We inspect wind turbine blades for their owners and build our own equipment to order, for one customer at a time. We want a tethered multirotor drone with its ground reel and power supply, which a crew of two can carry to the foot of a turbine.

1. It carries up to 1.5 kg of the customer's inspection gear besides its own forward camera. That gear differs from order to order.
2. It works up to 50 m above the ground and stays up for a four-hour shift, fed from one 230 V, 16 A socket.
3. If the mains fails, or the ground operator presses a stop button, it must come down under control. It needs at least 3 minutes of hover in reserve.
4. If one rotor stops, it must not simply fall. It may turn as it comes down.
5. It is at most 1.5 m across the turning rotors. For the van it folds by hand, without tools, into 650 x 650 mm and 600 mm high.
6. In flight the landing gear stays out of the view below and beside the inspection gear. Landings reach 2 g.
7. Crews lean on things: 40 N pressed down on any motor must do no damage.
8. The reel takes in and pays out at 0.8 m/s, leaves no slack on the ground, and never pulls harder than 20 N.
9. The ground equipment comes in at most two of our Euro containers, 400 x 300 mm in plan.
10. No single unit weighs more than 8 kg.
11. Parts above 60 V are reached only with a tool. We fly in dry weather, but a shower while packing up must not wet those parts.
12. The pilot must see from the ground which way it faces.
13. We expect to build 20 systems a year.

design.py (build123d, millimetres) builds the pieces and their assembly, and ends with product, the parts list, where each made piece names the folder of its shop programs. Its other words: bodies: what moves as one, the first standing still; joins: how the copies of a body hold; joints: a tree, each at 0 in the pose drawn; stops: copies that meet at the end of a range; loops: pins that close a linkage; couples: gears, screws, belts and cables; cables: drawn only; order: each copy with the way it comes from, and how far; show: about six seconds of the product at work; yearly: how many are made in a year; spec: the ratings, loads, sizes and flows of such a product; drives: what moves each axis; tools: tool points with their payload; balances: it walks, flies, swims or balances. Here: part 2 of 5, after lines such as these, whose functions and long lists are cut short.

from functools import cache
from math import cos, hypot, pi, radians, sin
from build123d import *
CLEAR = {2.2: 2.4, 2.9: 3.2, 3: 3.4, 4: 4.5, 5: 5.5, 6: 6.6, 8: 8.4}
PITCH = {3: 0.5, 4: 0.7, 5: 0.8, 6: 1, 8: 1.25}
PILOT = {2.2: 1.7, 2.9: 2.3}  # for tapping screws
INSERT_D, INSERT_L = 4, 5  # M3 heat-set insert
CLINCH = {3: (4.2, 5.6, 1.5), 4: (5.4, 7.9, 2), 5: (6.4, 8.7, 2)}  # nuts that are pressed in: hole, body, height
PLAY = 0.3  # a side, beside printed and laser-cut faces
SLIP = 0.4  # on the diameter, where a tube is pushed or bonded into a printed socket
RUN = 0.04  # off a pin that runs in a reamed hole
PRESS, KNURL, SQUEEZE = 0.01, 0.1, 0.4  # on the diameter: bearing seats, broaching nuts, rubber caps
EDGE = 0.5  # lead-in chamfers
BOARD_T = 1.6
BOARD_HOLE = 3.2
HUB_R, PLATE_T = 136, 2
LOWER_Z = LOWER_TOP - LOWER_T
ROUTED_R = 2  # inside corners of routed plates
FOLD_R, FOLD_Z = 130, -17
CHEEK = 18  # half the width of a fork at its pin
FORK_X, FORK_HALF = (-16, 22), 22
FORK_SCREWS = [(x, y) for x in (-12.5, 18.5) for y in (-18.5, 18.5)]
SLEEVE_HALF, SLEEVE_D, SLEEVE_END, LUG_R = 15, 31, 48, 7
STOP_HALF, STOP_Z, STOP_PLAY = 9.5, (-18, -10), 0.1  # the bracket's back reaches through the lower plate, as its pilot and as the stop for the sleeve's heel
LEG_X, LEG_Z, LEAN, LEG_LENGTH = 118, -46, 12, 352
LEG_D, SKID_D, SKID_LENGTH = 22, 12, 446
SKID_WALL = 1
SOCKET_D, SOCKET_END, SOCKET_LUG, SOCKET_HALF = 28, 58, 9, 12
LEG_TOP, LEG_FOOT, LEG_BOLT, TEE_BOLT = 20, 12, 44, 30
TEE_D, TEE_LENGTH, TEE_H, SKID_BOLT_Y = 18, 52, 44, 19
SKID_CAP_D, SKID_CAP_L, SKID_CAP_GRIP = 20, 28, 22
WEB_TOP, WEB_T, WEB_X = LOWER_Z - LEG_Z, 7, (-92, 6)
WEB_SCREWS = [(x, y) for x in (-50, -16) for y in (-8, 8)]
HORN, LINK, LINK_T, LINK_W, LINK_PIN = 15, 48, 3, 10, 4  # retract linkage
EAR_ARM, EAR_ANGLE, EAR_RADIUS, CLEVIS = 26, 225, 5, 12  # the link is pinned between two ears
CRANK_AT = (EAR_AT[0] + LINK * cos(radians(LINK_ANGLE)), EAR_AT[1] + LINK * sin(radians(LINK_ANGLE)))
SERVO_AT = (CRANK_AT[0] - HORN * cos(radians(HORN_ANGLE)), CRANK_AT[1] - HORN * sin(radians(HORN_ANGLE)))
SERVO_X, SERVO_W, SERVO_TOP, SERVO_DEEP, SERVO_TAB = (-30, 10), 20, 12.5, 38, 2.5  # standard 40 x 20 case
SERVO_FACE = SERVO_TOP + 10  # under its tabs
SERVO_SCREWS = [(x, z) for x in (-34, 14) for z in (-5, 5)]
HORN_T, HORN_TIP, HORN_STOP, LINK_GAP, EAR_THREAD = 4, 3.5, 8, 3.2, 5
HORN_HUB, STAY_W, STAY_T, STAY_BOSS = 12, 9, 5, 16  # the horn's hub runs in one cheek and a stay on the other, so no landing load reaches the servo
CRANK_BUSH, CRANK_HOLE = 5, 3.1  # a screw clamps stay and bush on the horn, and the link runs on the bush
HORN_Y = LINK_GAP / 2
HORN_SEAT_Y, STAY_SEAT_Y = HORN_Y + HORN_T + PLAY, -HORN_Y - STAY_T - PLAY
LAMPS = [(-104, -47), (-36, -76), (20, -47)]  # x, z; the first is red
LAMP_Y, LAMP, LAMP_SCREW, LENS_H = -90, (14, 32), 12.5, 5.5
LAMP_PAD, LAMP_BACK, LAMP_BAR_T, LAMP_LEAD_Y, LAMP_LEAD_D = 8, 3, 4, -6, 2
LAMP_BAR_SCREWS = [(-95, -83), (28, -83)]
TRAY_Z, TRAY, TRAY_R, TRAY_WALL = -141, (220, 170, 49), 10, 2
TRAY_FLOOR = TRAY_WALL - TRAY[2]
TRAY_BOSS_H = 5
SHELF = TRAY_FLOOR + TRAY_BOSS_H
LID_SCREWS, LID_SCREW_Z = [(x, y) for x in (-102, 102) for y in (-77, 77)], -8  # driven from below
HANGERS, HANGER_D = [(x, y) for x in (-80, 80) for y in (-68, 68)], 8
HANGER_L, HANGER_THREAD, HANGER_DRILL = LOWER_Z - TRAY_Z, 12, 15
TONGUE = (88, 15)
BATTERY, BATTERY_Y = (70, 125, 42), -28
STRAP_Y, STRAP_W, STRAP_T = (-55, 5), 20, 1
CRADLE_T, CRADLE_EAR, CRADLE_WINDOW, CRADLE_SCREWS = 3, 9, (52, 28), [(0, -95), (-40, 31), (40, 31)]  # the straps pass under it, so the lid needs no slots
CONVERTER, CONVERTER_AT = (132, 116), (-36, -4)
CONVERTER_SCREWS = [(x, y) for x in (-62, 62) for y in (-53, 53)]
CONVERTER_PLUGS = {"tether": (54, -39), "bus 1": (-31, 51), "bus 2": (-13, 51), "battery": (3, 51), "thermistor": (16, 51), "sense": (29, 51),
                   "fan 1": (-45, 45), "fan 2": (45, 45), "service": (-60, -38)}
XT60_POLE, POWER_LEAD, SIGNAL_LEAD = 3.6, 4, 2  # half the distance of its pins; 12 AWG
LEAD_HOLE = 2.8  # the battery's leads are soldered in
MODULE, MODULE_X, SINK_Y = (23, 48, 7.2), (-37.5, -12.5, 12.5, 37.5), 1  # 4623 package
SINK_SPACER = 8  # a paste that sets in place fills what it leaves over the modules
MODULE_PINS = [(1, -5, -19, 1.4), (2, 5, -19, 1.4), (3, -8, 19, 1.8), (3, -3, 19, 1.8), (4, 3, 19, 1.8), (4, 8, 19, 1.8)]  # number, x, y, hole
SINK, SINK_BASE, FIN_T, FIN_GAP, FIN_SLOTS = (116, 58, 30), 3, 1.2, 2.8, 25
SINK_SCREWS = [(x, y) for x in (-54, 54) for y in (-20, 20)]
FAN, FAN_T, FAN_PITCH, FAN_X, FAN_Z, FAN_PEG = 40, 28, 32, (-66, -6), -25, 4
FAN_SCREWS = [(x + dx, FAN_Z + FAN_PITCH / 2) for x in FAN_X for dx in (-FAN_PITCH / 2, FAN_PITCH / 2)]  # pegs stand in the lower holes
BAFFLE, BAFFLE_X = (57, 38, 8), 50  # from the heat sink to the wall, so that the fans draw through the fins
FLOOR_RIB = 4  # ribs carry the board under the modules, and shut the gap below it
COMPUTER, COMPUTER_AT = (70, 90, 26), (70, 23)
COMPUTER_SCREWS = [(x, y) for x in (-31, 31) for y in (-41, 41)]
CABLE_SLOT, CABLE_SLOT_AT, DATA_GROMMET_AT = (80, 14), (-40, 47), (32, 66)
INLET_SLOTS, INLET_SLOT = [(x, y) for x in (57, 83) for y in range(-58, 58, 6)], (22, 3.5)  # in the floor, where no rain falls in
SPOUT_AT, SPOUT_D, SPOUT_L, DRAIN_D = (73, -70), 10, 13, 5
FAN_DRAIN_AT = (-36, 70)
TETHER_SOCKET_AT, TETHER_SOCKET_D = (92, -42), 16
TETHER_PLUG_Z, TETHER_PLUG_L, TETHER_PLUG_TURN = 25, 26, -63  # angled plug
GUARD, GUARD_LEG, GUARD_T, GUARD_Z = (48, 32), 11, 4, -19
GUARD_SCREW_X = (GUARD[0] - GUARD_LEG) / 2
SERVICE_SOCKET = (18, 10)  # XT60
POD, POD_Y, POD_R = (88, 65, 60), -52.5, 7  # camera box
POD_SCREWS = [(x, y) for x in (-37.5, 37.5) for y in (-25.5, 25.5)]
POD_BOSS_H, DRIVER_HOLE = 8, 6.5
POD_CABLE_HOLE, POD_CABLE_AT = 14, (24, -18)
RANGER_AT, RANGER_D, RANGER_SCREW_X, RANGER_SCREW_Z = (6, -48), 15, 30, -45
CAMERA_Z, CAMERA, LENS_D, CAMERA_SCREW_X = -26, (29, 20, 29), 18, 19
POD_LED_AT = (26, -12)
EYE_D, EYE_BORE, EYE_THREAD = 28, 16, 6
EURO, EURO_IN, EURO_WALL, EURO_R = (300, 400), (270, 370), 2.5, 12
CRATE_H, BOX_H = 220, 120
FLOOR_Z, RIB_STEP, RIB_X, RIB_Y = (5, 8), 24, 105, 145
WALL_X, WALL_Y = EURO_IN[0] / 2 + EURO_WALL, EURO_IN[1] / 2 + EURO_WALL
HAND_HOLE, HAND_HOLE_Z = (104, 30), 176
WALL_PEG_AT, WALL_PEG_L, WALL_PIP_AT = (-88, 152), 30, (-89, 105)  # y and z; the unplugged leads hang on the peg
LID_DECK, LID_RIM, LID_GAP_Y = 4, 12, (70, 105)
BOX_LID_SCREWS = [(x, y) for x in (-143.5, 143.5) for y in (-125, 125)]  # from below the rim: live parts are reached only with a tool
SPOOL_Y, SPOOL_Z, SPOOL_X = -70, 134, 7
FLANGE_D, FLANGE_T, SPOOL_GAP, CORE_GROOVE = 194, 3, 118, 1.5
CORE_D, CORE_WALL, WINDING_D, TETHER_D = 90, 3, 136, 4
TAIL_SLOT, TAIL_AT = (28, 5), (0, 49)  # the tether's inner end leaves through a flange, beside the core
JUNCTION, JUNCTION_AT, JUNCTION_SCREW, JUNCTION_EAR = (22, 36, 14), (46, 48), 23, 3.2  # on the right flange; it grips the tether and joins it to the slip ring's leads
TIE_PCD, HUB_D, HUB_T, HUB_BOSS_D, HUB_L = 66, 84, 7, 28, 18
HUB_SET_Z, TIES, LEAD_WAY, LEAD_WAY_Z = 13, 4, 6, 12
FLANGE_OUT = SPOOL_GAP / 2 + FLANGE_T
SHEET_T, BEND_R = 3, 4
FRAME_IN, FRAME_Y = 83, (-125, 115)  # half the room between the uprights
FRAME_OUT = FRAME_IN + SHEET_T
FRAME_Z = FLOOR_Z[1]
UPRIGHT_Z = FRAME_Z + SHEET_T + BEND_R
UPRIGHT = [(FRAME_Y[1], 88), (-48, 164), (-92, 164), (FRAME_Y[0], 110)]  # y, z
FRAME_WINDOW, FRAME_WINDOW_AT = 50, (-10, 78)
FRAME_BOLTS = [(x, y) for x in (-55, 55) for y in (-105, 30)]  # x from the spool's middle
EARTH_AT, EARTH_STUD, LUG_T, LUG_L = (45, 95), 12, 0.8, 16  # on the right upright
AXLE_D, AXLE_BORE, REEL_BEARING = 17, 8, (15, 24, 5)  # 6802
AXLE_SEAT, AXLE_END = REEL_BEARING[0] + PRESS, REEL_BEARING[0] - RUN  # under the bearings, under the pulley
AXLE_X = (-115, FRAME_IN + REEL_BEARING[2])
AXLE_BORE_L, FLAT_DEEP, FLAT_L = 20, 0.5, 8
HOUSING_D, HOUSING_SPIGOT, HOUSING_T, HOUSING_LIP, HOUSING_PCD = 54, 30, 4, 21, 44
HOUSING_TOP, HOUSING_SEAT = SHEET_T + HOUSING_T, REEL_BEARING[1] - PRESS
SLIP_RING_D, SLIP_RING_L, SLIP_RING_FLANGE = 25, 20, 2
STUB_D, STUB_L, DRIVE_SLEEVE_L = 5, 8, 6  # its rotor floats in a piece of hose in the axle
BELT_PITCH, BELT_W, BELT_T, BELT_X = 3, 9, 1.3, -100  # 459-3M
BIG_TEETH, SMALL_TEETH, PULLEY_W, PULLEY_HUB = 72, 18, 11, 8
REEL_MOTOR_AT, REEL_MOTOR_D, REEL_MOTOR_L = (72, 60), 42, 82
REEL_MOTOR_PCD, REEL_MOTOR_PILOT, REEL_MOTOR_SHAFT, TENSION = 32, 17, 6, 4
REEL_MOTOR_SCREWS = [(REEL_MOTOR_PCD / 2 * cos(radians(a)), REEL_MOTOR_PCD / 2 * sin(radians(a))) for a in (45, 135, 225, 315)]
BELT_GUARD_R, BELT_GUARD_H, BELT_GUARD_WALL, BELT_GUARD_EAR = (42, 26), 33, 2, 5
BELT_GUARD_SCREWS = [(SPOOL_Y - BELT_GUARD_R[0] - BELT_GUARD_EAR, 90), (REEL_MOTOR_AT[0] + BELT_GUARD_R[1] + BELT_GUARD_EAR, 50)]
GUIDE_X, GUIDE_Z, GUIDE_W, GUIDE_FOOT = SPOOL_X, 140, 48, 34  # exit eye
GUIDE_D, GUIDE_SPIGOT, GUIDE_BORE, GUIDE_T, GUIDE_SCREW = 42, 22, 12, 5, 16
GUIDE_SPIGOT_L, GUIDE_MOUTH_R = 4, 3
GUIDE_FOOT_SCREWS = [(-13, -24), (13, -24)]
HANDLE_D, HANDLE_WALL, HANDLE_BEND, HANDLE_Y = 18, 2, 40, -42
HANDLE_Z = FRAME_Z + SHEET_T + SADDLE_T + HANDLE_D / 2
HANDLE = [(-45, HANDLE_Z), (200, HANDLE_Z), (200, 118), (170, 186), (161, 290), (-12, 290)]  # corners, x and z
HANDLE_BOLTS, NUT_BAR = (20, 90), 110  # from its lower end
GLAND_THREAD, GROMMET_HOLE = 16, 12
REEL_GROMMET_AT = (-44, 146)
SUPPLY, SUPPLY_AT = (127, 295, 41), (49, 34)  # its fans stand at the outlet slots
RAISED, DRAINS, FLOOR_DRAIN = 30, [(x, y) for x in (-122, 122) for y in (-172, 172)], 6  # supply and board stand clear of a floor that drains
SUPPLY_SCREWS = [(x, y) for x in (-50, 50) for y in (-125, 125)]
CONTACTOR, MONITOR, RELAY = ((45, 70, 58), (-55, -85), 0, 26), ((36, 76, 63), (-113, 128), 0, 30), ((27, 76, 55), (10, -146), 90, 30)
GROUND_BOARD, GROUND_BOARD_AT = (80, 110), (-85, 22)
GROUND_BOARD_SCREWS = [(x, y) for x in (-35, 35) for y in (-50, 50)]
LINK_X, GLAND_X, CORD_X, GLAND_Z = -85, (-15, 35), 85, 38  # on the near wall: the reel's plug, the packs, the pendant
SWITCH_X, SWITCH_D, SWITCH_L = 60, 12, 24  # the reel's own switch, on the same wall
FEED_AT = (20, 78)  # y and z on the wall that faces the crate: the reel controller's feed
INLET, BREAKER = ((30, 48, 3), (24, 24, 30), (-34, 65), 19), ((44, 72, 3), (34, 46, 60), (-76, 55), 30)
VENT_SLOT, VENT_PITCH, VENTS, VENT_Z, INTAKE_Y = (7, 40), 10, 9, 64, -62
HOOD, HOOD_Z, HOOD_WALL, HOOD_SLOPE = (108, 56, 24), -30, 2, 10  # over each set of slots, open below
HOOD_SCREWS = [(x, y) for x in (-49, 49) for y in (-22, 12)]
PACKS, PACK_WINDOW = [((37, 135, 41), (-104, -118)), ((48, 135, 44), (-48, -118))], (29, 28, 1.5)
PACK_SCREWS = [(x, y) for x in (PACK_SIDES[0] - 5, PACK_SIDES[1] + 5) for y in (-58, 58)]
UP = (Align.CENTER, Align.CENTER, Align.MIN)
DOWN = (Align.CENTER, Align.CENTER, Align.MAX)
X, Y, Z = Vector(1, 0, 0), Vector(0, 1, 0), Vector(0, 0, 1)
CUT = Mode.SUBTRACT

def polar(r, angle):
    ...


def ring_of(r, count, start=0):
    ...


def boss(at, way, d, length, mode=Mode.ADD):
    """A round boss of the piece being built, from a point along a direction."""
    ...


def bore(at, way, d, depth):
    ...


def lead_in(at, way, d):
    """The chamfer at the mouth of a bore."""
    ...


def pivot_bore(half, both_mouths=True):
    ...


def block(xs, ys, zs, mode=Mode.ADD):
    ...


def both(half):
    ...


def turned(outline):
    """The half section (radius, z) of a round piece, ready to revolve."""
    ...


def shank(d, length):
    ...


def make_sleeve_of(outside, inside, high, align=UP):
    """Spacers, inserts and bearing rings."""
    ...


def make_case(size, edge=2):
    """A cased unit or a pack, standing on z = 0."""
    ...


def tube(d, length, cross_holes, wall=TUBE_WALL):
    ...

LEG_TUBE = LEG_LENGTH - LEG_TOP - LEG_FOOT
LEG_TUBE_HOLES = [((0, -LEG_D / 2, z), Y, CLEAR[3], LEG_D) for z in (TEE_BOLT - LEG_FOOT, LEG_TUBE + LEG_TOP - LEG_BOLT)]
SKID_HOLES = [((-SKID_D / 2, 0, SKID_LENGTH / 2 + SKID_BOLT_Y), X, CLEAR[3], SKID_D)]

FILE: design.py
# ================================================================ landing gear
def make_leg_bracket():
    """Fork for the leg. Both cheeks bear the crank, the long one carries the servo, and the web the horn's stop."""
    inner, under, beside = SOCKET_HALF + PLAY, WEB_TOP - WEB_T, HORN_SEAT_Y
    sx, sz = SERVO_AT
    with BuildPart() as bracket:
        block(WEB_X, both(CHEEK), (under, WEB_TOP))
        for y, outline in ((CHEEK, [(WEB_X[0], sz - 15), (sx + 20, sz - 15), (sx + 23, sz + 2)]), (-inner, [(sx + x, sz - STAY_BOSS / 2) for x in both(STAY_BOSS / 2)])):
            with BuildSketch(Plane.XZ.offset(-y)):
                Polygon((outline[0][0], WEB_TOP), *outline, (-5, -6), (WEB_X[1], 0), (WEB_X[1], WEB_TOP), align=None)
                Circle(SOCKET_LUG - 1)
            extrude(amount=CHEEK - inner)
        block([CRANK_AT[0] + x for x in both(HORN_STOP / 2)], (HORN_Y + PLAY, beside), (CRANK_AT[1] + HORN_TIP, under))
        block((sx - HORN - HORN_STOP, sx + HORN), (beside, inner), (sz - 15, under))  # the wall with the horn's seat
        bore((sx, inner, sz), -Y, HORN_HUB, inner - beside)
        with BuildSketch(Plane.XZ.offset(-inner)):  # the horn's arm passes here as the servo goes in
            SlotCenterPoint([(a + b) / 2 for a, b in zip(SERVO_AT, CRANK_AT)], CRANK_AT, 2 * (HORN_TIP + PLAY))
        extrude(amount=inner - beside, mode=CUT)
        lead_in((sx, inner, sz), -Y, HORN_HUB)
        boss((sx, STAY_SEAT_Y, sz), -Y, STAY_BOSS - 2 * EDGE, inner + STAY_SEAT_Y)
        bore((sx, STAY_SEAT_Y, sz), -Y, LINK_PIN, CHEEK)
        lead_in((sx, -CHEEK, sz), Y, LINK_PIN)
        for x, z in SERVO_SCREWS:
            boss((sx + x, CHEEK, sz + z), Y, 7, SERVO_FACE - CHEEK)
            bore((sx + x, SERVO_FACE, sz + z), -Y, PILOT[2.9], SERVO_FACE - inner)
        block([sx + x + PLAY * x / abs(x) for x in SERVO_X], (inner, SERVO_FACE), [sz + z for z in both(SERVO_W / 2 + PLAY)], CUT)
        for x, y in WEB_SCREWS:
            bore((x, y, WEB_TOP), -Z, INSERT_D, WEB_T)
        for x, y in FORK_SCREWS[:2]:  # room for the heads of the arm bracket's screws
            bore((FOLD_R - LEG_X + x, y, WEB_TOP), -Z, 7, 2.5)
        block((FOLD_R - LEG_X + FORK_X[0] - PLAY, WEB_X[1]), both(STOP_HALF + PLAY), (under, WEB_TOP), CUT)  # the arm bracket's stop locates it
        pivot_bore(CHEEK)
    return bracket.part


def cross_bolt_seat(z):
    boss((0, -SLEEVE_HALF, z), Y, 8, 2 * SLEEVE_HALF)


EAR_IN_SOCKET = polar(EAR_ARM, EAR_ANGLE - LEAN)


def make_leg_socket():
    ear_x, ear_z = EAR_IN_SOCKET
    gap = HORN_Y + PLAY
    with BuildPart() as socket:
        with BuildSketch(Plane.XZ):
            Circle(SOCKET_LUG)
            Rectangle(2 * SOCKET_LUG, SOCKET_LUG + 1, align=(Align.CENTER, Align.MAX))
        extrude(amount=SOCKET_HALF, both=True)
        with BuildSketch(Plane.XY.offset(-SOCKET_LUG - 1)):
            RectangleRounded(2 * SOCKET_LUG, 2 * SOCKET_HALF, 1)
        with BuildSketch(Plane.XY.offset(2 - LEG_TOP)):
            RectangleRounded(2 * SOCKET_LUG, 20, 7)
        loft()
        revolve(turned([(0, -SOCKET_END), (SOCKET_D / 2 - 1, -SOCKET_END), (SOCKET_D / 2, 1 - SOCKET_END), (SOCKET_D / 2, 2 - LEG_TOP), (SOCKET_LUG - 1, -SOCKET_LUG - 2), (0, -SOCKET_LUG - 2)]), Axis.Z)
        for y in (-gap, CLEVIS / 2):
            with BuildSketch(Plane.XZ.offset(-y)):
                with Locations((ear_x, ear_z), (-3, -4), (-6, -30)):
                    Circle(EAR_RADIUS)
                make_hull()
            extrude(amount=CLEVIS / 2 - gap)
        cross_bolt_seat(-LEG_BOLT)
        bore((0, 0, -LEG_TOP), -Z, LEG_D + SLIP, SOCKET_END)
        lead_in((0, 0, -SOCKET_END), Z, LEG_D + SLIP)
        bore((0, -SLEEVE_HALF, -LEG_BOLT), Y, CLEAR[3], 2 * SLEEVE_HALF)
        pivot_bore(SOCKET_HALF)
        bore((ear_x, -CLEVIS / 2, ear_z), Y, LINK_PIN, CLEVIS)
    return socket.part


def make_leg_tube():
    return tube(LEG_D, LEG_TUBE, LEG_TUBE_HOLES)


def make_skid():
    return tube(SKID_D, SKID_LENGTH, SKID_HOLES, SKID_WALL)


def make_skid_tee():
    with BuildPart() as tee:
        boss((0, -TEE_LENGTH / 2, 0), Y, TEE_D, TEE_LENGTH)
        chamfer(tee.edges().filter_by(GeomType.CIRCLE), 1.2)
        revolve(turned([(0, -2), (TEE_D / 2 - 2, -2), (SOCKET_D / 2, LEG_FOOT), (SOCKET_D / 2, TEE_H - 1), (SOCKET_D / 2 - 1, TEE_H), (0, TEE_H)]), Axis.Z)
        cross_bolt_seat(TEE_BOLT)
        boss((-TEE_D / 2 - 1, SKID_BOLT_Y, 0), X, 8, TEE_D + 2)
        bore((0, -TEE_LENGTH / 2, 0), Y, SKID_D + SLIP, TEE_LENGTH)
        bore((0, 0, LEG_FOOT), Z, LEG_D + SLIP, TEE_H)
        lead_in((0, 0, TEE_H), -Z, LEG_D + SLIP)
        for side in both(1):
            lead_in((0, side * TEE_LENGTH / 2, 0), Y * -side, SKID_D + SLIP)
        bore((0, -SLEEVE_HALF, TEE_BOLT), Y, CLEAR[3], 2 * SLEEVE_HALF)
        bore((-TEE_D, SKID_BOLT_Y, 0), X, CLEAR[3], 2 * TEE_D)
    return tee.part


def make_skid_cap():
    with BuildPart() as cap:
        boss((0, 0, -SKID_CAP_GRIP), Z, SKID_CAP_D, SKID_CAP_L)
        fillet(cap.edges().sort_by(Axis.Z)[-1], 6)
        fillet(cap.edges().sort_by(Axis.Z)[0], 2.5)
        bore((0, 0, 0), -Z, SKID_D - SQUEEZE, SKID_CAP_GRIP)
    return cap.part


def make_retract_link():
    with BuildPart() as link:
        with BuildSketch():
            with Locations((LINK / 2, 0)):
                SlotCenterToCenter(LINK, LINK_W)
        extrude(amount=LINK_T)
        Hole(CRANK_BUSH / 2)
        with Locations((LINK, 0)):
            Hole(LINK_PIN / 2)
    return link.part


def make_crank_stay():
    """The crank's second web, from its trunnion to the crank pin."""
    with BuildPart() as stay:
        with BuildSketch():
            with Locations((HORN / 2, 0)):
                SlotCenterToCenter(HORN, STAY_W)
        extrude(amount=STAY_T)
        Hole(3 / 2)
        with Locations((HORN, 0)):
            Hole(CRANK_HOLE / 2)
    return stay.part


def make_servo_case():
    with BuildPart() as case:
        block(SERVO_X, (SERVO_TOP, SERVO_TOP + SERVO_DEEP), both(SERVO_W / 2))
        fillet(case.edges().filter_by(Axis.Y), 1.5)
        block((SERVO_X[0] - 7, SERVO_X[1] + 7), (SERVO_FACE, SERVO_FACE + SERVO_TAB), both(SERVO_W / 2 - 1))
        for x, z in SERVO_SCREWS:
            bore((x, SERVO_FACE, z), Y, CLEAR[3], SERVO_TAB)
        bore((0, SERVO_TOP, 0), Y, 6, 8)
    return case.part


def make_servo_horn():
    with BuildPart() as horn:
        with BuildSketch(Plane.XZ.offset(-HORN_Y)):
            SlotCenterPoint((HORN / 2, 0), (HORN, 0), 2 * HORN_TIP)
        extrude(amount=-HORN_T)
        boss((0, HORN_Y, 0), Y, HORN_HUB - RUN, SERVO_TOP - PLAY - HORN_Y)
        boss((0, HORN_Y, 0), Y, 6 - RUN, SERVO_TOP + 8 - HORN_Y - 0.1)
        bore((HORN, HORN_Y, 0), Y, 3, HORN_T)
    return horn.part


# ================================================================ lamps
def make_lamp_bar():
    top, back = LOWER_Z - 2, LAMP_Y + LAMP_PAD
    with BuildPart() as bar:
        with BuildSketch(Plane.XZ.offset(-LAMP_Y - LAMP_BAR_T - 1)):
            with Locations((LAMPS[0][0] - 10, top)):
                RectangleRounded(LAMPS[2][0] - LAMPS[0][0] + 24, LAMP[1] + 2, 4, align=(Align.MIN, Align.MAX))
            with Locations(LAMPS[1]):
                RectangleRounded(LAMP[0] + 8, LAMP[1] + 6, 4)
        extrude(amount=LAMP_BAR_T)
        for x, z in LAMPS:
            block((x - LAMP[0] / 2, x + LAMP[0] / 2), (LAMP_Y, back), (z - LAMP[1] / 2, z + LAMP[1] / 2 - 0.5))
            block((x - 5, x + 5), (LAMP_Y, back - LAMP_BACK), (z - 9, z + 9), CUT)
            bore((x, LAMP_Y, z + LAMP_LEAD_Y), Y, LAMP_LEAD_D + PLAY, LAMP_PAD)  # the lead is potted in here
            for dz in both(LAMP_SCREW):
                bore((x, LAMP_Y, z + dz), Y, PILOT[2.2], LAMP_PAD)
        for x, y in LAMP_BAR_SCREWS:
            boss((x, y, LOWER_Z), -Z, 9, 14)
            bore((x, y, LOWER_Z), -Z, INSERT_D, INSERT_L + 2)
    return bar.part


def lamp_outline():
    with BuildSketch() as outline:
        RectangleRounded(*LAMP, 2)
        with GridLocations(1, 2 * LAMP_SCREW, 1, 2):
            Circle(CLEAR[2.2] / 2, mode=CUT)
    return outline.sketch


def make_lamp_board():
    with BuildPart() as board:
        extrude(lamp_outline(), BOARD_T)
    return board.part


def make_lens():
    with BuildPart() as lens:
        extrude(lamp_outline(), LENS_H)
        chamfer(lens.faces().sort_by(Axis.Z)[-1].outer_wire().edges(), 1)
        Box(LAMP[0] - 2.4, 2 * LAMP_SCREW - 5, LENS_H - 2, align=UP, mode=CUT)
    return lens.part


# ================================================================ tray and camera box
def shifted(points, by):
    return [(x + by[0], y + by[1]) for x, y in points]


SINK_AT = (CONVERTER_AT[0], CONVERTER_AT[1] + SINK_Y)
SHELF_SCREWS = shifted(CONVERTER_SCREWS, CONVERTER_AT) + shifted(COMPUTER_SCREWS, COMPUTER_AT)
STRAP_X = BATTERY[0] / 2 + STRAP_T


def make_tray_lid():
    with BuildPart() as lid:
        with BuildSketch() as outline:
            RectangleRounded(*TRAY[:2], TRAY_R)
            with Locations((0, -TRAY[1] / 2)):
                Rectangle(TONGUE[0], 2 * TONGUE[1])
            fillet(outline.vertices().filter_by_position(Axis.X, *both(TONGUE[0] / 2 + 1)), 2 * ROUTED_R)
            with Locations(CABLE_SLOT_AT):
                SlotOverall(*CABLE_SLOT, mode=CUT)
        extrude(amount=-PLATE_T)
        for d, places in ((CLINCH[3][0], LID_SCREWS), (CLEAR[3], CRADLE_SCREWS), (CLEAR[4], HANGERS), (TETHER_SOCKET_D + 0.2, [TETHER_SOCKET_AT]), (GROMMET_HOLE, [DATA_GROMMET_AT])):
            with Locations(*places):
                Hole(d / 2)
    return lid.part


def make_battery_cradle():
    with BuildPart() as cradle:
        with BuildSketch():
            with Locations((0, BATTERY_Y)):
                RectangleRounded(*BATTERY[:2], 4)
            for x, y in CRADLE_SCREWS:  # an ear for each screw
                SlotCenterPoint((x / 2, y if x else y + CRADLE_EAR), (x, y), CRADLE_EAR)
            with Locations((0, sum(STRAP_Y) / 2)):
                RectangleRounded(*CRADLE_WINDOW, 4, mode=CUT)
        extrude(amount=CRADLE_T)
        for y in STRAP_Y:
            block(both(STRAP_X), [y + dy for dy in both(STRAP_W / 2 + EDGE)], (0, STRAP_T + PLAY), CUT)
        with Locations(*CRADLE_SCREWS):
            Hole(CLEAR[3] / 2)
    return cradle.part


POWER_LEADS = {(name, side): (CONVERTER_AT[0] + CONVERTER_PLUGS[name][0] + side * XT60_POLE, CABLE_SLOT_AT[1]) for name in ("bus 1", "bus 2", "battery") for side in both(1)}
SIGNAL_LEADS = {name: (CONVERTER_AT[0] + CONVERTER_PLUGS[name][0], CABLE_SLOT_AT[1]) for name in ("thermistor", "sense")}


def make_slot_grommet():
    """Its membrane is pierced for the leads, so that the fans draw no air or rain here."""
    with BuildPart() as grommet:
        with BuildSketch():
            SlotOverall(*CABLE_SLOT)
            for d, leads in ((POWER_LEAD, POWER_LEADS), (SIGNAL_LEAD, SIGNAL_LEADS)):
                with Locations(*shifted(leads.values(), [-v for v in CABLE_SLOT_AT])):
                    Circle(d / 2, mode=CUT)
        extrude(amount=-1)
        for z, high, grown in ((0, 1.5, 3), (-PLATE_T, PLATE_T, 0), (-PLATE_T - 1.5, 1.5, 1.6)):
            with BuildSketch(Plane.XY.offset(z)):
                SlotOverall(*[size + grown for size in CABLE_SLOT])
                SlotOverall(*[size - 3 for size in CABLE_SLOT], mode=CUT)
            extrude(amount=high)
    return grommet.part


def make_hanger():
    r, core = HANGER_D / 2, (4 - PITCH[4]) / 2
    end = [(0, HANGER_DRILL), (core, HANGER_DRILL), (core, HANGER_THREAD), (2, HANGER_THREAD), (2, 0), (r - EDGE, 0), (r, EDGE)]
    with BuildPart() as hanger:
        revolve(turned(end + [(x, HANGER_L - z) for x, z in reversed(end)]), Axis.Z)
    return hanger.part


def tub(size, radius, top=0):
    """A printed cup that hangs from z = top."""
    with BuildPart() as cup:
        with BuildSketch(Plane.XY.offset(top)):
            RectangleRounded(*size[:2], radius)
        extrude(amount=-size[2] - top)
        fillet(cup.edges().group_by(Axis.Z)[0], 2 * TRAY_WALL)
        offset(amount=-TRAY_WALL, openings=cup.faces().sort_by(Axis.Z)[-1], kind=Kind.INTERSECTION)
    return cup.part


def make_tray():
    near, far = both(TRAY[1] / 2)
    with BuildPart() as tray:
        add(tub(TRAY, TRAY_R, -PLATE_T))
        for x, y in LID_SCREWS:
            boss((x, y, TRAY_FLOOR - 1), Z, 13, -PLATE_T - TRAY_FLOOR + 1)
            bore((x, y, LID_SCREW_Z), Z, CLEAR[3], -LID_SCREW_Z)
            bore((x, y, LID_SCREW_Z), -Z, DRIVER_HOLE, TRAY[2])
        block([SINK_AT[0] + x for x in both(BAFFLE_X + FLOOR_RIB)], [SINK_AT[1] + y for y in both(FLOOR_RIB / 2)], (TRAY_FLOOR, SHELF))
        for side in both(1):
            xs = [SINK_AT[0] + side * x for x in (BAFFLE_X + PLAY, BAFFLE_X + FLOOR_RIB)]
            block(xs, (SINK_AT[1], far - 1), (TRAY_FLOOR, SHELF))
            block(xs, (CONVERTER_AT[1] + CONVERTER[1] / 2 + PLAY, far - 1), (SHELF, SHELF + BOARD_T))
        for x, y in shifted(SINK_SCREWS, SINK_AT) + SHELF_SCREWS:
            boss((x, y, TRAY_FLOOR), Z, 2 * INSERT_D, TRAY_BOSS_H)
            bore((x, y, SHELF), -Z, INSERT_D, INSERT_L + 0.5)
        for x, y in shifted(POD_SCREWS, (0, POD_Y)):  # blind from below: the camera box comes off with the tray shut
            boss((x, y, TRAY_FLOOR), Z, 2 * INSERT_D, TRAY_BOSS_H - PLAY)
            bore((x, y, -TRAY[2]), Z, INSERT_D, INSERT_L + 0.5)
        bore((POD_CABLE_AT[0], POD_Y + POD_CABLE_AT[1], TRAY_FLOOR), -Z, POD_CABLE_HOLE, TRAY_WALL)
        with BuildSketch(Plane.XY.offset(TRAY_FLOOR)), Locations(*INLET_SLOTS):
            SlotOverall(*INLET_SLOT)
        extrude(amount=-TRAY_WALL, mode=CUT)
        boss((*SPOUT_AT, -TRAY[2]), -Z, SPOUT_D, SPOUT_L)
        for x, y in (SPOUT_AT, FAN_DRAIN_AT):
            bore((x, y, TRAY_FLOOR), -Z, DRAIN_D, TRAY_WALL + SPOUT_L)
        for x in FAN_X:
            with BuildSketch(Plane((x, far, FAN_Z), x_dir=X, z_dir=-Y)):  # outlet grille
                Circle(FAN / 2 - 2)
                with GridLocations(7, 1, 4, 1):
                    Rectangle(1.6, FAN, mode=CUT)
            extrude(amount=TRAY_WALL, mode=CUT)
        for x, z in FAN_SCREWS:
            bore((x, far, z), -Y, CLEAR[3], TRAY_WALL)
            boss((x, far - TRAY_WALL, z - FAN_PITCH), -Y, CLEAR[3] - SLIP, FAN_PEG)
        block(both(SERVICE_SOCKET[0] / 2 + PLAY), (near, near + TRAY_WALL), [GUARD_Z + z for z in both(SERVICE_SOCKET[1] / 2 + PLAY)], CUT)
        for x in both(GUARD_SCREW_X):
            bore((x, near, GUARD_Z), Y, CLEAR[3], TRAY_WALL)
    return tray.part


def make_socket_guard():
    with BuildPart() as guard:
        with BuildSketch() as outline:
            Rectangle(*GUARD)
            with Locations((0, GUARD_T)):
                Rectangle(GUARD[0] - 2 * GUARD_LEG, GUARD[1], mode=CUT)
            fillet(outline.vertices(), 2)
        extrude(amount=GUARD_T)
        with GridLocations(2 * GUARD_SCREW_X, 1, 2, 1):
            Hole(CLEAR[3] / 2)
    return guard.part


def make_service_socket():
    """XT60 socket in a panel holder; its flange lies behind the wall."""
    with BuildPart() as socket:
        Box(GUARD[0] - 2, SERVICE_SOCKET[1] + 4, 4, align=DOWN)
        block(both(SERVICE_SOCKET[0] / 2), both(SERVICE_SOCKET[1] / 2), (-10, TRAY_WALL + GUARD_T))
        for x in both(XT60_POLE):
            bore((x, 0, 0), Z, 4, TRAY_WALL + GUARD_T)
        with GridLocations(2 * GUARD_SCREW_X, 1, 2, 1):
            Hole(1.5)
    return socket.part


def make_converter_board():
    with BuildPart() as board:
        with BuildSketch():
            RectangleRounded(*CONVERTER, 3)
        extrude(amount=BOARD_T)
        with Locations(*CONVERTER_SCREWS, *shifted(SINK_SCREWS, (0, SINK_Y))):
            Hole(BOARD_HOLE / 2)
        for _, x, y, d in MODULE_PINS:
            with Locations(*[(middle + x, SINK_Y + y) for middle in MODULE_X]):
                Hole(d / 2)
        with Locations(CONVERTER_PLUGS["battery"]), GridLocations(2 * XT60_POLE, 1, 2, 1):
            Hole(LEAD_HOLE / 2)
    return board.part


def make_converter_module():
    with BuildPart() as module:
        add(make_case(MODULE, 0.5))
        for _, x, y, d in MODULE_PINS:
            boss((x, y, 0), -Z, d - PLAY, BOARD_T + 1)
    return module.part


FIN_PITCH = FIN_T + FIN_GAP
FINNED = FIN_SLOTS * FIN_PITCH + FIN_T


def make_heat_sink():
    with BuildPart() as sink:
        Box(*SINK[:2], SINK_BASE, align=UP)
        Box(FINNED, *SINK[1:], align=UP)
        with Locations((0, 0, SINK_BASE)), GridLocations(FIN_PITCH, 1, FIN_SLOTS, 1):
            Box(FIN_GAP, *SINK[1:], align=UP, mode=CUT)
        with Locations(*SINK_SCREWS):
            Hole(CLEAR[3] / 2)
    return sink.part


def make_gap_pad():
    with BuildPart() as pad:
        Box(MODULE_X[-1] - MODULE_X[0] + MODULE[0], MODULE[1], SINK_SPACER - MODULE[2], align=DOWN)
    return pad.part


def make_air_baffle():
    with BuildPart() as baffle:
        with BuildSketch():
            RectangleRounded(*BAFFLE[:2], 1)
        extrude(amount=BAFFLE[2])
    return baffle.part


def make_fan():
    with BuildPart() as fan:
        with BuildSketch():
            RectangleRounded(FAN, FAN, 3)
            Circle(FAN / 2 - 1.5, mode=CUT)
            Circle(FAN / 4)
            with PolarLocations(0, 7):
                Rectangle(FAN / 2 - 1, 1.5, align=(Align.MIN, Align.CENTER))
            with GridLocations(FAN_PITCH, FAN_PITCH, 2, 2):
                Circle(CLEAR[3] / 2, mode=CUT)
        extrude(amount=FAN_T)
    return fan.part


def make_computer():
    with BuildPart() as computer:
        Box(*COMPUTER[:2], BOARD_T, align=UP)
        Box(COMPUTER[0] - 16, COMPUTER[1] - 26, COMPUTER[2], align=UP)
        with Locations((0, 0, COMPUTER[2])), GridLocations(6, 1, 8, 1):
            Box(4, COMPUTER[1], COMPUTER[2] / 2, align=DOWN, mode=CUT)
        with Locations(*COMPUTER_SCREWS):
            Hole(BOARD_HOLE / 2)
    return computer.part


def make_strap(wide=BATTERY[0], high=CRADLE_T + BATTERY[2]):
    """Round a battery and its cradle's bridge."""
    low = STRAP_T + PLAY
    with BuildPart() as strap:
        with BuildSketch(Plane.XZ), Locations((0, (low + high) / 2)):
            RectangleRounded(wide + 2 * STRAP_T, high - low + 2 * STRAP_T, STRAP_T)
            Rectangle(wide, high - low, mode=CUT)
        extrude(amount=STRAP_W / 2, both=True)
    return strap.part


def make_tether_connector():
    """M12 power connector, S-coded, on an M16 panel thread, with the tether's angled plug screwed on; the plug points along +X."""
    r = TETHER_SOCKET_D / 2
    with BuildPart() as connector:
        revolve(turned([(0, -12), (r, -12), (r, 0), (10, 0), (10, 4), (6, 4), (6, 6), (9, 6), (9, 16), (8, 17), (8, TETHER_PLUG_Z + 6), (6, TETHER_PLUG_Z + 8), (0, TETHER_PLUG_Z + 8)]), Axis.Z)
        boss((0, 0, TETHER_PLUG_Z), X, 11, TETHER_PLUG_L)
    return connector.part


def make_camera_box():
    near, far = both(POD[1] / 2)
    with BuildPart() as pod:
        add(tub(POD, POD_R))
        for x, y in POD_SCREWS:
            boss((x, y, 0), -Z, 10, POD_BOSS_H)
            bore((x, y, 0), -Z, CLEAR[3], POD_BOSS_H)
            bore((x, y, -POD[2]), Z, DRIVER_HOLE, 2 * TRAY_WALL)
        bore((RANGER_AT[0], near, RANGER_AT[1]), Y, RANGER_D + 2 * PLAY, TRAY_WALL)
        bore((POD_LED_AT[0], near, POD_LED_AT[1]), Y, 5 + PLAY, TRAY_WALL)
        bore((0, far, CAMERA_Z), -Y, LENS_D + 2 * PLAY, TRAY_WALL)
        for side in both(1):
            bore((side * RANGER_SCREW_X, near, RANGER_SCREW_Z), Y, CLEAR[3], TRAY_WALL)
            bore((side * CAMERA_SCREW_X, far, CAMERA_Z), -Y, CLEAR[3], TRAY_WALL)
        boss((0, 0, -POD[2]), Z, 20, 2 * TRAY_WALL)
        bore((0, 0, -POD[2]), Z, CLEAR[EYE_THREAD], 2 * TRAY_WALL)
    return pod.part


def make_camera():
    """It looks along +Y from the wall's inner face."""
    with BuildPart() as camera:
        block(both(CAMERA[0] / 2), (-CAMERA[1], 0), both(CAMERA[2] / 2))
        block(both(CAMERA_SCREW_X + 4), (-5, 0), both(6))
        boss((0, 0, 0), Y, LENS_D, 12)
        bore((0, 12, 0), -Y, LENS_D - 4, 2)
        for x in both(CAMERA_SCREW_X):
            bore((x, 0, 0), -Y, 3, 5)
    return camera.part


def make_range_sensor():
    """It looks along -Y from the wall's inner face."""
    with BuildPart() as sensor:
        block(both(RANGER_SCREW_X + 4), (0, 5), [RANGER_SCREW_Z + z for z in both(5)])
        boss((RANGER_AT[0], -TRAY_WALL - 1, RANGER_AT[1]), Y, RANGER_D, 17)
        for x in both(RANGER_SCREW_X):
            bore((x, 0, RANGER_SCREW_Z), Y, 3, 5)
    return sensor.part


def make_eye_bolt():
    """DIN 580, M6"""
    with BuildPart() as eye:
        with Locations(Plane((0, 0, EYE_D / 2 + 1), z_dir=Y)):
            Torus((EYE_D + EYE_BORE) / 4, (EYE_D - EYE_BORE) / 4)
        revolve(turned([*shank(EYE_THREAD, 13), (8.5, 0), (8.5, 2), (5, 5), (0, 5)]), Axis.Z)
    return eye.part


# ================================================================ containers
def container(high):
    """The outside of a Euro container, solid until hollow() cuts its room: raised floor, stacking foot, rim, corner ribs."""
    with BuildPart() as tote:
        with BuildSketch(Plane.XY.offset(FLOOR_Z[0])):
            RectangleRounded(2 * WALL_X, 2 * WALL_Y, EURO_R - 4)
        extrude(amount=high - FLOOR_Z[0])
        with BuildSketch():
            RectangleRounded(EURO_IN[0] - 2, EURO_IN[1] - 2, EURO_R - 6)
            RectangleRounded(EURO_IN[0] - 8, EURO_IN[1] - 8, EURO_R - 9, mode=CUT)
        extrude(amount=FLOOR_Z[0])
        with BuildSketch(Plane.XY.offset(high), Plane.XY.offset(high - RIB_STEP)):
            RectangleRounded(*EURO, EURO_R)
        extrude(amount=-EURO_WALL)
        with BuildSketch(Plane.XY.offset(2 * FLOOR_Z[0])):  # the corners' feet
            RectangleRounded(EURO[0] - 8, EURO[1] - 8, EURO_R)
            Rectangle(2 * RIB_X, EURO[1], mode=CUT)
            Rectangle(EURO[0], 2 * RIB_Y, mode=CUT)
        extrude(amount=EURO_WALL)
        with BuildSketch(Plane.XY.offset(2 * FLOOR_Z[0])):  # upright ribs
            with GridLocations(2 * RIB_X, 1, 2, 1):
                Rectangle(EURO_WALL, EURO[1] - 8)
            with GridLocations(1, 2 * RIB_Y, 1, 2):
                Rectangle(EURO[0] - 8, EURO_WALL)
            for sx in both(1):
                for sy in both(1):
                    with Locations((sx * (WALL_X - 1), sy * (WALL_Y - 1))):
                        Rectangle(15, EURO_WALL, rotation=45 * sx * sy)
        extrude(amount=high - 2 * FLOOR_Z[0] - 1)
    return tote.part


def hollow(high):
    with BuildSketch(Plane.XY.offset(FLOOR_Z[1])) as room:
        RectangleRounded(*EURO_IN, EURO_R - 4 - EURO_WALL)
    extrude(room.sketch, high, mode=CUT)


def hand_hole(grown=0):
    with BuildSketch(Plane.XZ) as hole:
        with Locations((0, HAND_HOLE_Z)):
            Rectangle(HAND_HOLE[0] + 2 * grown, HAND_HOLE[1] + 2 * grown)
        fillet(hole.vertices().group_by(Axis.Y)[0], 18 + grown)
        fillet(hole.vertices().group_by(Axis.Y)[-1], 6 + grown)
    return hole.sketch


HANDLE_BOLT_X = [HANDLE[0][0] + x for x in HANDLE_BOLTS]

def make_crate():
    """Bought with its hand holes, and drilled from a template."""
    rib, arch = CRATE_H - RIB_STEP, HAND_HOLE[0] / 2 + 8
    with BuildPart() as crate:
        add(container(CRATE_H))
        with BuildSketch(Plane.XY.offset(rib - RIB_STEP)):
            RectangleRounded(*EURO, EURO_R)
        extrude(amount=-EURO_WALL)
        for y in both(1):  # the middle rib arches over each hand hole
            block(both(arch + 20), (y * WALL_Y, y * EURO[1] / 2), (rib - EURO_WALL, rib), CUT)
        with BuildSketch(Plane.XZ):
            line = [(-arch - 20, rib), (-arch, rib + 11), (arch, rib + 11), (arch + 20, rib)]
            Polygon(*[(x, z - EURO_WALL) for x, z in line], *reversed(line), align=None)
        extrude(amount=EURO[1] / 2, both=True)
        extrude(hand_hole(EURO_WALL + 1), EURO[1] / 2, both=True)
        for y in both(RIB_Y - 16):  # label clips
            for z in (109, 132):
                block(both(WALL_X + 5), (y - 15, y + 15), (z, z + 2))
        boss((WALL_X, *WALL_PIP_AT), X, 5, 2)
        hollow(CRATE_H)
        extrude(hand_hole(), EURO[1], both=True, mode=CUT)
        for d, places in ((CLEAR[5], FRAME_BOLTS + FRAME_HANDLE_HOLES), (CLEAR[4], GUIDE_FOOT_HOLES)):
            for x, y in shifted(places, (SPOOL_X, 0)):
                bore((x, y, 0), Z, d, FLOOR_Z[1])
        for y, z, d in ((SPOOL_Y, SPOOL_Z, GLAND_THREAD + 0.2), (*REEL_GROMMET_AT, GROMMET_HOLE), (HANDLE_Y, HANDLE_Z, HANDLE_D + 1), (*WALL_PEG_AT, CLEAR[4])):
            bore((WALL_X, y, z), -X, d, EURO_WALL)
    return crate.part


def switchgear_screws(size, at, turn, half):
    return shifted(ring_of(half, 2, turn + 90), at)


FLOOR_SCREWS = shifted(SUPPLY_SCREWS, SUPPLY_AT) + [screw for gear in (CONTACTOR, MONITOR, RELAY) for screw in switchgear_screws(*gear)]
BOARD_STANDS = shifted(GROUND_BOARD_SCREWS, GROUND_BOARD_AT)
VENT_FACES = [Plane((-WALL_X, INTAKE_Y, VENT_Z), x_dir=-Y, z_dir=-X), Plane((SUPPLY_AT[0], WALL_Y, VENT_Z), x_dir=-X, z_dir=Y)]  # air in, air out


def make_box():
    """Bought, and drilled from a template."""
    with BuildPart() as box:
        add(container(BOX_H))
        block(both(EURO_WALL / 2), both(EURO[1] / 2 - 4), (BOX_H - RIB_STEP, BOX_H - EURO_WALL))  # a short rib under the rim of each end
        hollow(BOX_H)
        for d, places in ((CLEAR[4], FLOOR_SCREWS), (CLEAR[3], BOARD_STANDS), (FLOOR_DRAIN, DRAINS)):
            for x, y in places:
                bore((x, y, FLOOR_Z[0]), Z, d, FLOOR_Z[1] - FLOOR_Z[0])
        for x in (LINK_X, *GLAND_X, CORD_X):
            bore((x, -WALL_Y, GLAND_Z), Y, GLAND_THREAD + 0.2, EURO_WALL)
        bore((SWITCH_X, -WALL_Y, GLAND_Z), Y, SWITCH_D + 0.2, EURO_WALL)
        bore((-WALL_X, *FEED_AT), X, GLAND_THREAD + 0.2, EURO_WALL)
        for x, y in BOX_LID_SCREWS:
            bore((x, y, BOX_H), -Z, CLEAR[2.9], EURO_WALL)
            bore((x, y, BOX_H - RIB_STEP), -Z, DRIVER_HOLE, EURO_WALL)
        with BuildSketch(Plane.XZ.offset(-WALL_Y)):
            for _, body, at, half in (INLET, BREAKER):
                with Locations(at):
                    Rectangle(body[0] + 2 * PLAY, body[1] + 2 * PLAY)
                    with GridLocations(1, 2 * half, 1, 2):
                        Circle(CLEAR[3] / 2)
        extrude(amount=EURO_WALL, mode=CUT)
        for face in VENT_FACES:
            with BuildSketch(face):
                with GridLocations(VENT_PITCH, 1, VENTS, 1):
                    SlotOverall(*VENT_SLOT[::-1], rotation=90)
                with Locations(*HOOD_SCREWS):
                    Circle(CLEAR[2.9] / 2)
            extrude(amount=-EURO_WALL, mode=CUT)
    return box.part


def make_vent_hood():
    """z = 0 lies on the wall, and y points up from the middle of the slots."""
    wide, high, deep = HOOD
    with BuildPart() as hood:
        for inset, mode in ((0, Mode.ADD), (HOOD_WALL, CUT)):
            top = HOOD_Z + high - inset
            with BuildSketch(Plane.YZ):
                Polygon((HOOD_Z, 0), (top, 0), (top - HOOD_SLOPE, deep - inset), (HOOD_Z, deep - inset), align=None)
            extrude(amount=wide / 2 - inset, both=True, mode=mode)
        for x, y in HOOD_SCREWS:
            boss((x, y, 0), Z, 8, deep / 2)
            bore((x, y, 0), Z, PILOT[2.9], deep / 2)
    return hood.part


def make_box_lid():
    """Bought, and drilled from a template."""
    with BuildPart() as lid:
        with BuildSketch():
            RectangleRounded(*EURO, EURO_R)
        extrude(amount=LID_DECK)
        with BuildSketch(Plane.XY.offset(LID_DECK)):  # stacking rim
            RectangleRounded(EURO[0] - 6, EURO[1] - 6, EURO_R - 3)
            RectangleRounded(EURO_IN[0] + 6, EURO_IN[1] + 6, 4, mode=CUT)
            with GridLocations(1, sum(LID_GAP_Y), 1, 2):
                Rectangle(EURO[0], LID_GAP_Y[1] - LID_GAP_Y[0], mode=CUT)
        extrude(amount=LID_RIM - LID_DECK)
        chamfer(lid.edges().group_by(Axis.Z)[-1], 1.5)
        with BuildSketch():  # the lip that enters the box
            RectangleRounded(EURO_IN[0] - 0.6, EURO_IN[1] - 0.6, EURO_R - 6)
        extrude(amount=-6)
        with BuildSketch(Plane.XY.offset(LID_DECK - EURO_WALL)):
            RectangleRounded(EURO_IN[0] - 5, EURO_IN[1] - 5, EURO_R - 8)
        extrude(amount=-LID_RIM, mode=CUT)
        for x, y in BOX_LID_SCREWS:
            bore((x, y, 0), Z, PILOT[2.9], LID_RIM - 3)
        for x, y in shifted(PACK_SCREWS, (0, PACKS[0][1][1])):
            bore((x, y, 0), Z, CLEAR[2.9], LID_DECK)
    return lid.part


# ================================================================ reel
def upright(with_motor):
    """One side of the reel frame, in (y, z), from where its bend ends."""
    with BuildSketch() as side:
        Polygon((FRAME_Y[0], UPRIGHT_Z), (FRAME_Y[1], UPRIGHT_Z), *UPRIGHT, align=None)
        fillet(side.vertices().filter_by_position(Axis.Y, UPRIGHT_Z + 1, SPOOL_Z + FLANGE_D), EURO_R)
        with Locations((SPOOL_Y, SPOOL_Z)):
            Circle(HOUSING_SPIGOT / 2 + PLAY, mode=CUT)
        if with_motor:  # slots, to tension the belt
            with Locations(REEL_MOTOR_AT):
                SlotCenterToCenter(TENSION, REEL_MOTOR_PILOT + 1, mode=CUT)
                with Locations(*REEL_MOTOR_SCREWS):
                    SlotCenterToCenter(TENSION, CLEAR[3], mode=CUT)
        else:
            with Locations(FRAME_WINDOW_AT):
                Circle(FRAME_WINDOW / 2, mode=CUT)
    return side.sketch


HOUSING_SCREWS = ring_of(HOUSING_PCD / 2, 3, 90)
GUIDE_FOOT_HOLES = shifted(GUIDE_FOOT_SCREWS, (GUIDE_X - SPOOL_X, FRAME_Y[1]))
BELT_WHEELS = [Vector(SPOOL_Y, SPOOL_Z), Vector(*REEL_MOTOR_AT)]
UPRIGHT_NUTS = [(side, y, z) for side in both(1) for y, z in shifted(HOUSING_SCREWS, (SPOOL_Y, SPOOL_Z))] + [(-1, y, z) for y, z in BELT_GUARD_SCREWS]
FRAME_HANDLE_HOLES = [(x - SPOOL_X, HANDLE_Y) for x in HANDLE_BOLT_X]
HANDLE_NOTCH = (FRAME_IN - 10, HANDLE_Z + HANDLE_D / 2 + 2, HANDLE_D + 2)  # from x, up to z, wide


def make_reel_frame():
    """A bent channel; x = 0 is the middle of the spool."""
    with BuildPart() as frame:
        with BuildSketch(Plane.XZ.offset(-FRAME_Y[1])):
            with Locations((0, FRAME_Z + FRAME_IN)):
                RectangleRounded(2 * FRAME_OUT, 2 * FRAME_IN, BEND_R + SHEET_T)
                RectangleRounded(2 * FRAME_IN, 2 * (FRAME_IN - SHEET_T), BEND_R, mode=CUT)
            split(bisect_by=Plane.XZ.offset(-UPRIGHT_Z), keep=Keep.TOP)
        extrude(amount=FRAME_Y[1] - FRAME_Y[0])
        extrude(Plane.YZ.offset(-FRAME_OUT) * upright(True), SHEET_T, dir=X)
        extrude(Plane.YZ.offset(FRAME_IN) * upright(False), SHEET_T, dir=X)
        block((HANDLE_NOTCH[0], FRAME_OUT), [HANDLE_Y + y for y in both(HANDLE_NOTCH[2] / 2)], (FRAME_Z, HANDLE_NOTCH[1]), CUT)
        for side, y, z in UPRIGHT_NUTS:
            bore((side * FRAME_IN, y, z), X * side, CLINCH[4][0], SHEET_T)
        bore((FRAME_IN, *EARTH_AT), X, 4, SHEET_T)
        for d, places in ((CLINCH[5][0], FRAME_BOLTS), (CLEAR[5], FRAME_HANDLE_HOLES), (CLEAR[4], GUIDE_FOOT_HOLES)):
            for x, y in places:
                bore((x, y, FRAME_Z), Z, d, SHEET_T)
    return frame.part


TIE_HOLES = ring_of(TIE_PCD / 2, TIES, 45)
CORE_GROOVE_D = (CORE_D + 2 * PLAY, CORE_D - 2 * (CORE_WALL + PLAY))
JUNCTION_HOLES = shifted(ring_of(JUNCTION_SCREW, 2, 90), JUNCTION_AT)


def make_flange():
    """Its inner face is z = 0; the groove centres the core."""
    with BuildPart() as flange:
        Cylinder(FLANGE_D / 2, FLANGE_T, align=UP)
        with BuildSketch():
            Circle(CORE_GROOVE_D[0] / 2)
            Circle(CORE_GROOVE_D[1] / 2, mode=CUT)
        extrude(amount=CORE_GROOVE, mode=CUT)
        Hole(AXLE_D / 2 + 0.5)
        with Locations(*TIE_HOLES):
            Hole(CLEAR[5] / 2)
        with Locations(*JUNCTION_HOLES):
            Hole(3 / 2)
        with BuildSketch(), Locations(TAIL_AT):
            SlotOverall(*TAIL_SLOT)
        extrude(amount=FLANGE_T, mode=CUT)
    return flange.part


CORE_L = SPOOL_GAP + 2 * CORE_GROOVE


def make_core():
    return make_sleeve_of(CORE_D, CORE_D - 2 * CORE_WALL, CORE_L)


def make_winding():
    # The tether on the spool is one solid, with the ridges of its top layer
    turns = int(SPOOL_GAP / TETHER_D)
    ridges = [(WINDING_D / 2 - TETHER_D / 8 * (1 - k % 2), (k - turns) * TETHER_D / 2) for k in range(2 * turns + 1)]
    with BuildPart() as winding:
        with BuildSketch(Plane.XZ):
            with BuildLine():
                Spline(*ridges)
                Polyline(ridges[-1], (CORE_D / 2, ridges[-1][1]), (CORE_D / 2, ridges[0][1]), ridges[0])
            make_face()
        revolve(axis=Axis.Z)
    return winding.part


def make_junction_box():
    """Sealed, with terminals under a screwed lid and two cord grips."""
    with BuildPart() as junction:
        add(make_case(JUNCTION))
        with BuildSketch():
            SlotCenterToCenter(2 * JUNCTION_SCREW, 8, rotation=90)
        extrude(amount=JUNCTION_EAR)
        for y in both(JUNCTION[1] / 2 - 5):  # over the lid's screws
            bore((0, y, JUNCTION[2]), -Z, 4, 2)
        with GridLocations(1, 2 * JUNCTION_SCREW, 1, 2):
            Hole(CLEAR[3] / 2)
    return junction.part


def make_spool_hub():
    r, neck = AXLE_D / 2, HUB_BOSS_D / 2
    with BuildPart() as hub:
        revolve(turned([(r, EDGE), (r + EDGE, 0), (HUB_D / 2, 0), (HUB_D / 2, HUB_T - EDGE), (HUB_D / 2 - EDGE, HUB_T), (neck, HUB_T), (neck, HUB_L - EDGE), (neck - EDGE, HUB_L), (r + EDGE, HUB_L), (r, HUB_L - EDGE)]), Axis.Z)
        with Locations(*TIE_HOLES):
            Hole(CLEAR[5] / 2)
        bore((neck, 0, HUB_SET_Z), -X, 4, neck)
        bore((0, neck, LEAD_WAY_Z), -Y, LEAD_WAY, neck)
    return hub.part


PULLEY_SET_X = BELT_X - PULLEY_W / 2 - 1 - PULLEY_HUB / 2
AXLE_FLATS = [(PULLEY_SET_X, REEL_BEARING[0]), (-FLANGE_OUT - HUB_SET_Z, AXLE_D), (FLANGE_OUT + HUB_SET_Z, AXLE_D)]


def make_axle():
    """Along Z, from the middle of the spool. The slip ring's leads run along the bore and out through the right hub."""
    r, seat, end = (AXLE_D - RUN) / 2, AXLE_SEAT / 2, AXLE_END / 2
    left, right = AXLE_X
    with BuildPart() as axle:
        revolve(turned([(0, left), (end - EDGE, left), (end, left + EDGE), (end, -right), (seat, -right), (seat, -FRAME_IN), (r, -FRAME_IN), (r, FRAME_IN), (seat, FRAME_IN),
                        (seat, right - EDGE), (seat - EDGE, right), (0, right)]), Axis.Z)
        bore((0, 0, right), -Z, AXLE_BORE, AXLE_BORE_L)
        for z, d in AXLE_FLATS:
            block((d / 2 - FLAT_DEEP, d), both(d), (z - FLAT_L / 2, z + FLAT_L / 2), CUT)
        bore((0, 0, FLANGE_OUT + LEAD_WAY_Z), Y, LEAD_WAY, AXLE_D)
    return axle.part


def make_bearing_housing():
    """z = 0 is the inner face of the upright."""
    seat, wide = HOUSING_SEAT / 2, REEL_BEARING[2]
    with BuildPart() as housing:
        revolve(turned([(seat + EDGE, 0), (HOUSING_SPIGOT / 2 - EDGE, 0), (HOUSING_SPIGOT / 2, EDGE), (HOUSING_SPIGOT / 2, SHEET_T), (HOUSING_D / 2, SHEET_T), (HOUSING_D / 2, HOUSING_TOP),
                        (HOUSING_LIP / 2, HOUSING_TOP), (HOUSING_LIP / 2, wide), (seat, wide), (seat, EDGE)]), Axis.Z)
        with Locations(*HOUSING_SCREWS):
            Hole(CLEAR[4] / 2)
    return housing.part


def make_slip_ring_case():
    with BuildPart() as case:
        Cylinder(HOUSING_D / 2 - 1, SLIP_RING_FLANGE, align=UP)
        Cylinder(SLIP_RING_D / 2, SLIP_RING_L, align=UP)
        bore((0, 0, 0), Z, 14.2, SLIP_RING_L - 3)
        with Locations(*HOUSING_SCREWS):
            Hole(CLEAR[4] / 2)
    return case.part


def make_slip_ring_rotor():
    with BuildPart() as rotor:
        boss((0, 0, -STUB_L), Z, STUB_D, STUB_L + SLIP_RING_L - 3.1)
        for z in (2, 7, 12):  # two rings for the supply, and one that earths the spool
            boss((0, 0, z), Z, 14, 3)
    return rotor.part


def make_drive_sleeve():
    return make_sleeve_of(AXLE_BORE + SQUEEZE, STUB_D - SQUEEZE, DRIVE_SLEEVE_L)


def tip_d(teeth):
    return teeth * BELT_PITCH / pi - 0.76


def make_pulley(teeth, bore_d, hub_d):
    """3M pulley with flanges; its hub and set screw lie toward +Z."""
    top = PULLEY_W / 2 + 1
    with BuildPart() as pulley:
        with BuildSketch():
            Circle(tip_d(teeth) / 2)
            with PolarLocations(tip_d(teeth) / 2 - 0.3, teeth):
                Circle(0.9, mode=CUT)
        extrude(amount=PULLEY_W / 2, both=True)
        for way in (Z, -Z):
            boss(way * PULLEY_W / 2, way, tip_d(teeth) + 4, 1)
        boss((0, 0, top), Z, hub_d, PULLEY_HUB)
        Hole(bore_d / 2)
        bore((hub_d / 2, 0, top + PULLEY_HUB / 2), -X, 4, hub_d / 2)
    return pulley.part


def round_both_wheels(big_r, r):
    """In (y, z): an arc about each pulley, joined by tangents."""
    big, small = BELT_WHEELS
    way, lean = (small - big).normalized(), (big_r - r) / (small - big).length
    up, down = [way * lean + Z.cross(way) * side * (1 - lean**2) ** 0.5 for side in (1, -1)]
    with BuildSketch() as outline:
        with BuildLine():
            Line(big + up * big_r, small + up * r)
            ThreePointArc(small + up * r, small + way * r, small + down * r)
            Line(small + down * r, big + down * big_r)
            ThreePointArc(big + down * big_r, big - way * big_r, big + up * big_r)
        make_face()
    return outline.sketch


def make_belt():
    # Its teeth are left off
    with BuildPart() as belt:
        for grown, mode in ((BELT_T, Mode.ADD), (0, CUT)):
            extrude(round_both_wheels(tip_d(BIG_TEETH) / 2 + grown, tip_d(SMALL_TEETH) / 2 + grown), BELT_W / 2, both=True, mode=mode)
    return belt.part


def hood_outline(inset):
    (big, small), (big_r, r) = BELT_WHEELS, [radius - inset for radius in BELT_GUARD_R]
    left, right, low = big.X - big_r, small.X + r, UPRIGHT_Z - inset
    with BuildSketch() as outline:
        add(round_both_wheels(big_r, r))
        Polygon((left, low), (right, low), (right, small.Y), (small.X, small.Y), (big.X, big.Y), (left, big.Y), align=None)
    return outline.sketch


def make_belt_guard():
    """A hood that is open toward the crate's floor, so that it lifts off with the reel in place. It hangs from z = 0, the outer face of the upright."""
    with BuildPart() as guard:
        extrude(hood_outline(0), BELT_GUARD_H, dir=-Z)
        fillet(guard.edges().group_by(Axis.Z)[0], BELT_GUARD_WALL)
        for y, z in BELT_GUARD_SCREWS:
            boss((y, z, 0), -Z, 3 * BELT_GUARD_EAR, BELT_GUARD_EAR)
        extrude(hood_outline(BELT_GUARD_WALL), BELT_GUARD_H - BELT_GUARD_WALL, dir=-Z, mode=CUT)
        for y, z in BELT_GUARD_SCREWS:
            bore((y, z, 0), -Z, CLEAR[4], BELT_GUARD_EAR)
    return guard.part


def make_reel_motor_case():
    with BuildPart() as case:
        Cylinder(REEL_MOTOR_D / 2, REEL_MOTOR_L - 14, align=DOWN)
        Cylinder(REEL_MOTOR_D / 2 - 3, REEL_MOTOR_L, align=DOWN)  # encoder cap
        Cylinder(REEL_MOTOR_PILOT / 2, 2, align=UP)
        bore((0, 0, 2), -Z, REEL_MOTOR_SHAFT + RUN, 40)
        for x, y in REEL_MOTOR_SCREWS:
            bore((x, y, 0), -Z, 3, 7)
    return case.part


def make_reel_motor_shaft():
    out = -AXLE_X[0] - FRAME_IN
    with BuildPart() as shaft:
        boss((0, 0, -37.9), Z, REEL_MOTOR_SHAFT - 2 * PRESS, 37.9 + out)
        block((REEL_MOTOR_SHAFT / 2 - FLAT_DEEP, REEL_MOTOR_SHAFT), both(REEL_MOTOR_SHAFT), (out - 2 * FLAT_L, out), CUT)
    return shaft.part


GUIDE_UP, GUIDE_HOLE = GUIDE_Z - FRAME_Z - SHEET_T, GUIDE_SPIGOT + 2 * PLAY


def make_guide_bracket():
    """An angle; its foot lies on z = 0 and its back on y = 0."""
    with BuildPart() as bracket:
        with BuildSketch(Plane.YZ):
            RectangleRounded(3 * GUIDE_UP, 3 * GUIDE_UP, BEND_R + SHEET_T, align=(Align.MAX, Align.MIN))
            with Locations((-SHEET_T, SHEET_T)):
                RectangleRounded(3 * GUIDE_UP, 3 * GUIDE_UP, BEND_R, align=(Align.MAX, Align.MIN), mode=CUT)
        extrude(amount=GUIDE_W / 2, both=True)
        with BuildSketch(Plane.XZ):
            Rectangle(GUIDE_W, GUIDE_UP, align=(Align.CENTER, Align.MIN))
            with Locations((0, GUIDE_UP)):
                Circle(GUIDE_W / 2)
        extrude(amount=GUIDE_FOOT, mode=Mode.INTERSECT)
        bore((0, 0, GUIDE_UP), -Y, GUIDE_HOLE, SHEET_T)
        for x in both(GUIDE_SCREW):
            bore((x, 0, GUIDE_UP), -Y, CLEAR[3], SHEET_T)
        for x, y in GUIDE_FOOT_SCREWS:
            bore((x, y, 0), Z, CLINCH[4][0], SHEET_T)
    return bracket.part


def make_exit_eye():
    """Both mouths are rounded for the tether."""
    with BuildPart() as eye:
        Cylinder(GUIDE_D / 2, GUIDE_T, align=UP)
        Cylinder(GUIDE_SPIGOT / 2, GUIDE_SPIGOT_L, align=DOWN)
        Hole(GUIDE_BORE / 2)
        fillet([e for e in eye.edges().filter_by(GeomType.CIRCLE) if abs(e.radius - GUIDE_BORE / 2) < 0.01], GUIDE_MOUTH_R)
        with GridLocations(2 * GUIDE_SCREW, 1, 2, 1):
            Hole(CLEAR[3] / 2)
    return eye.part
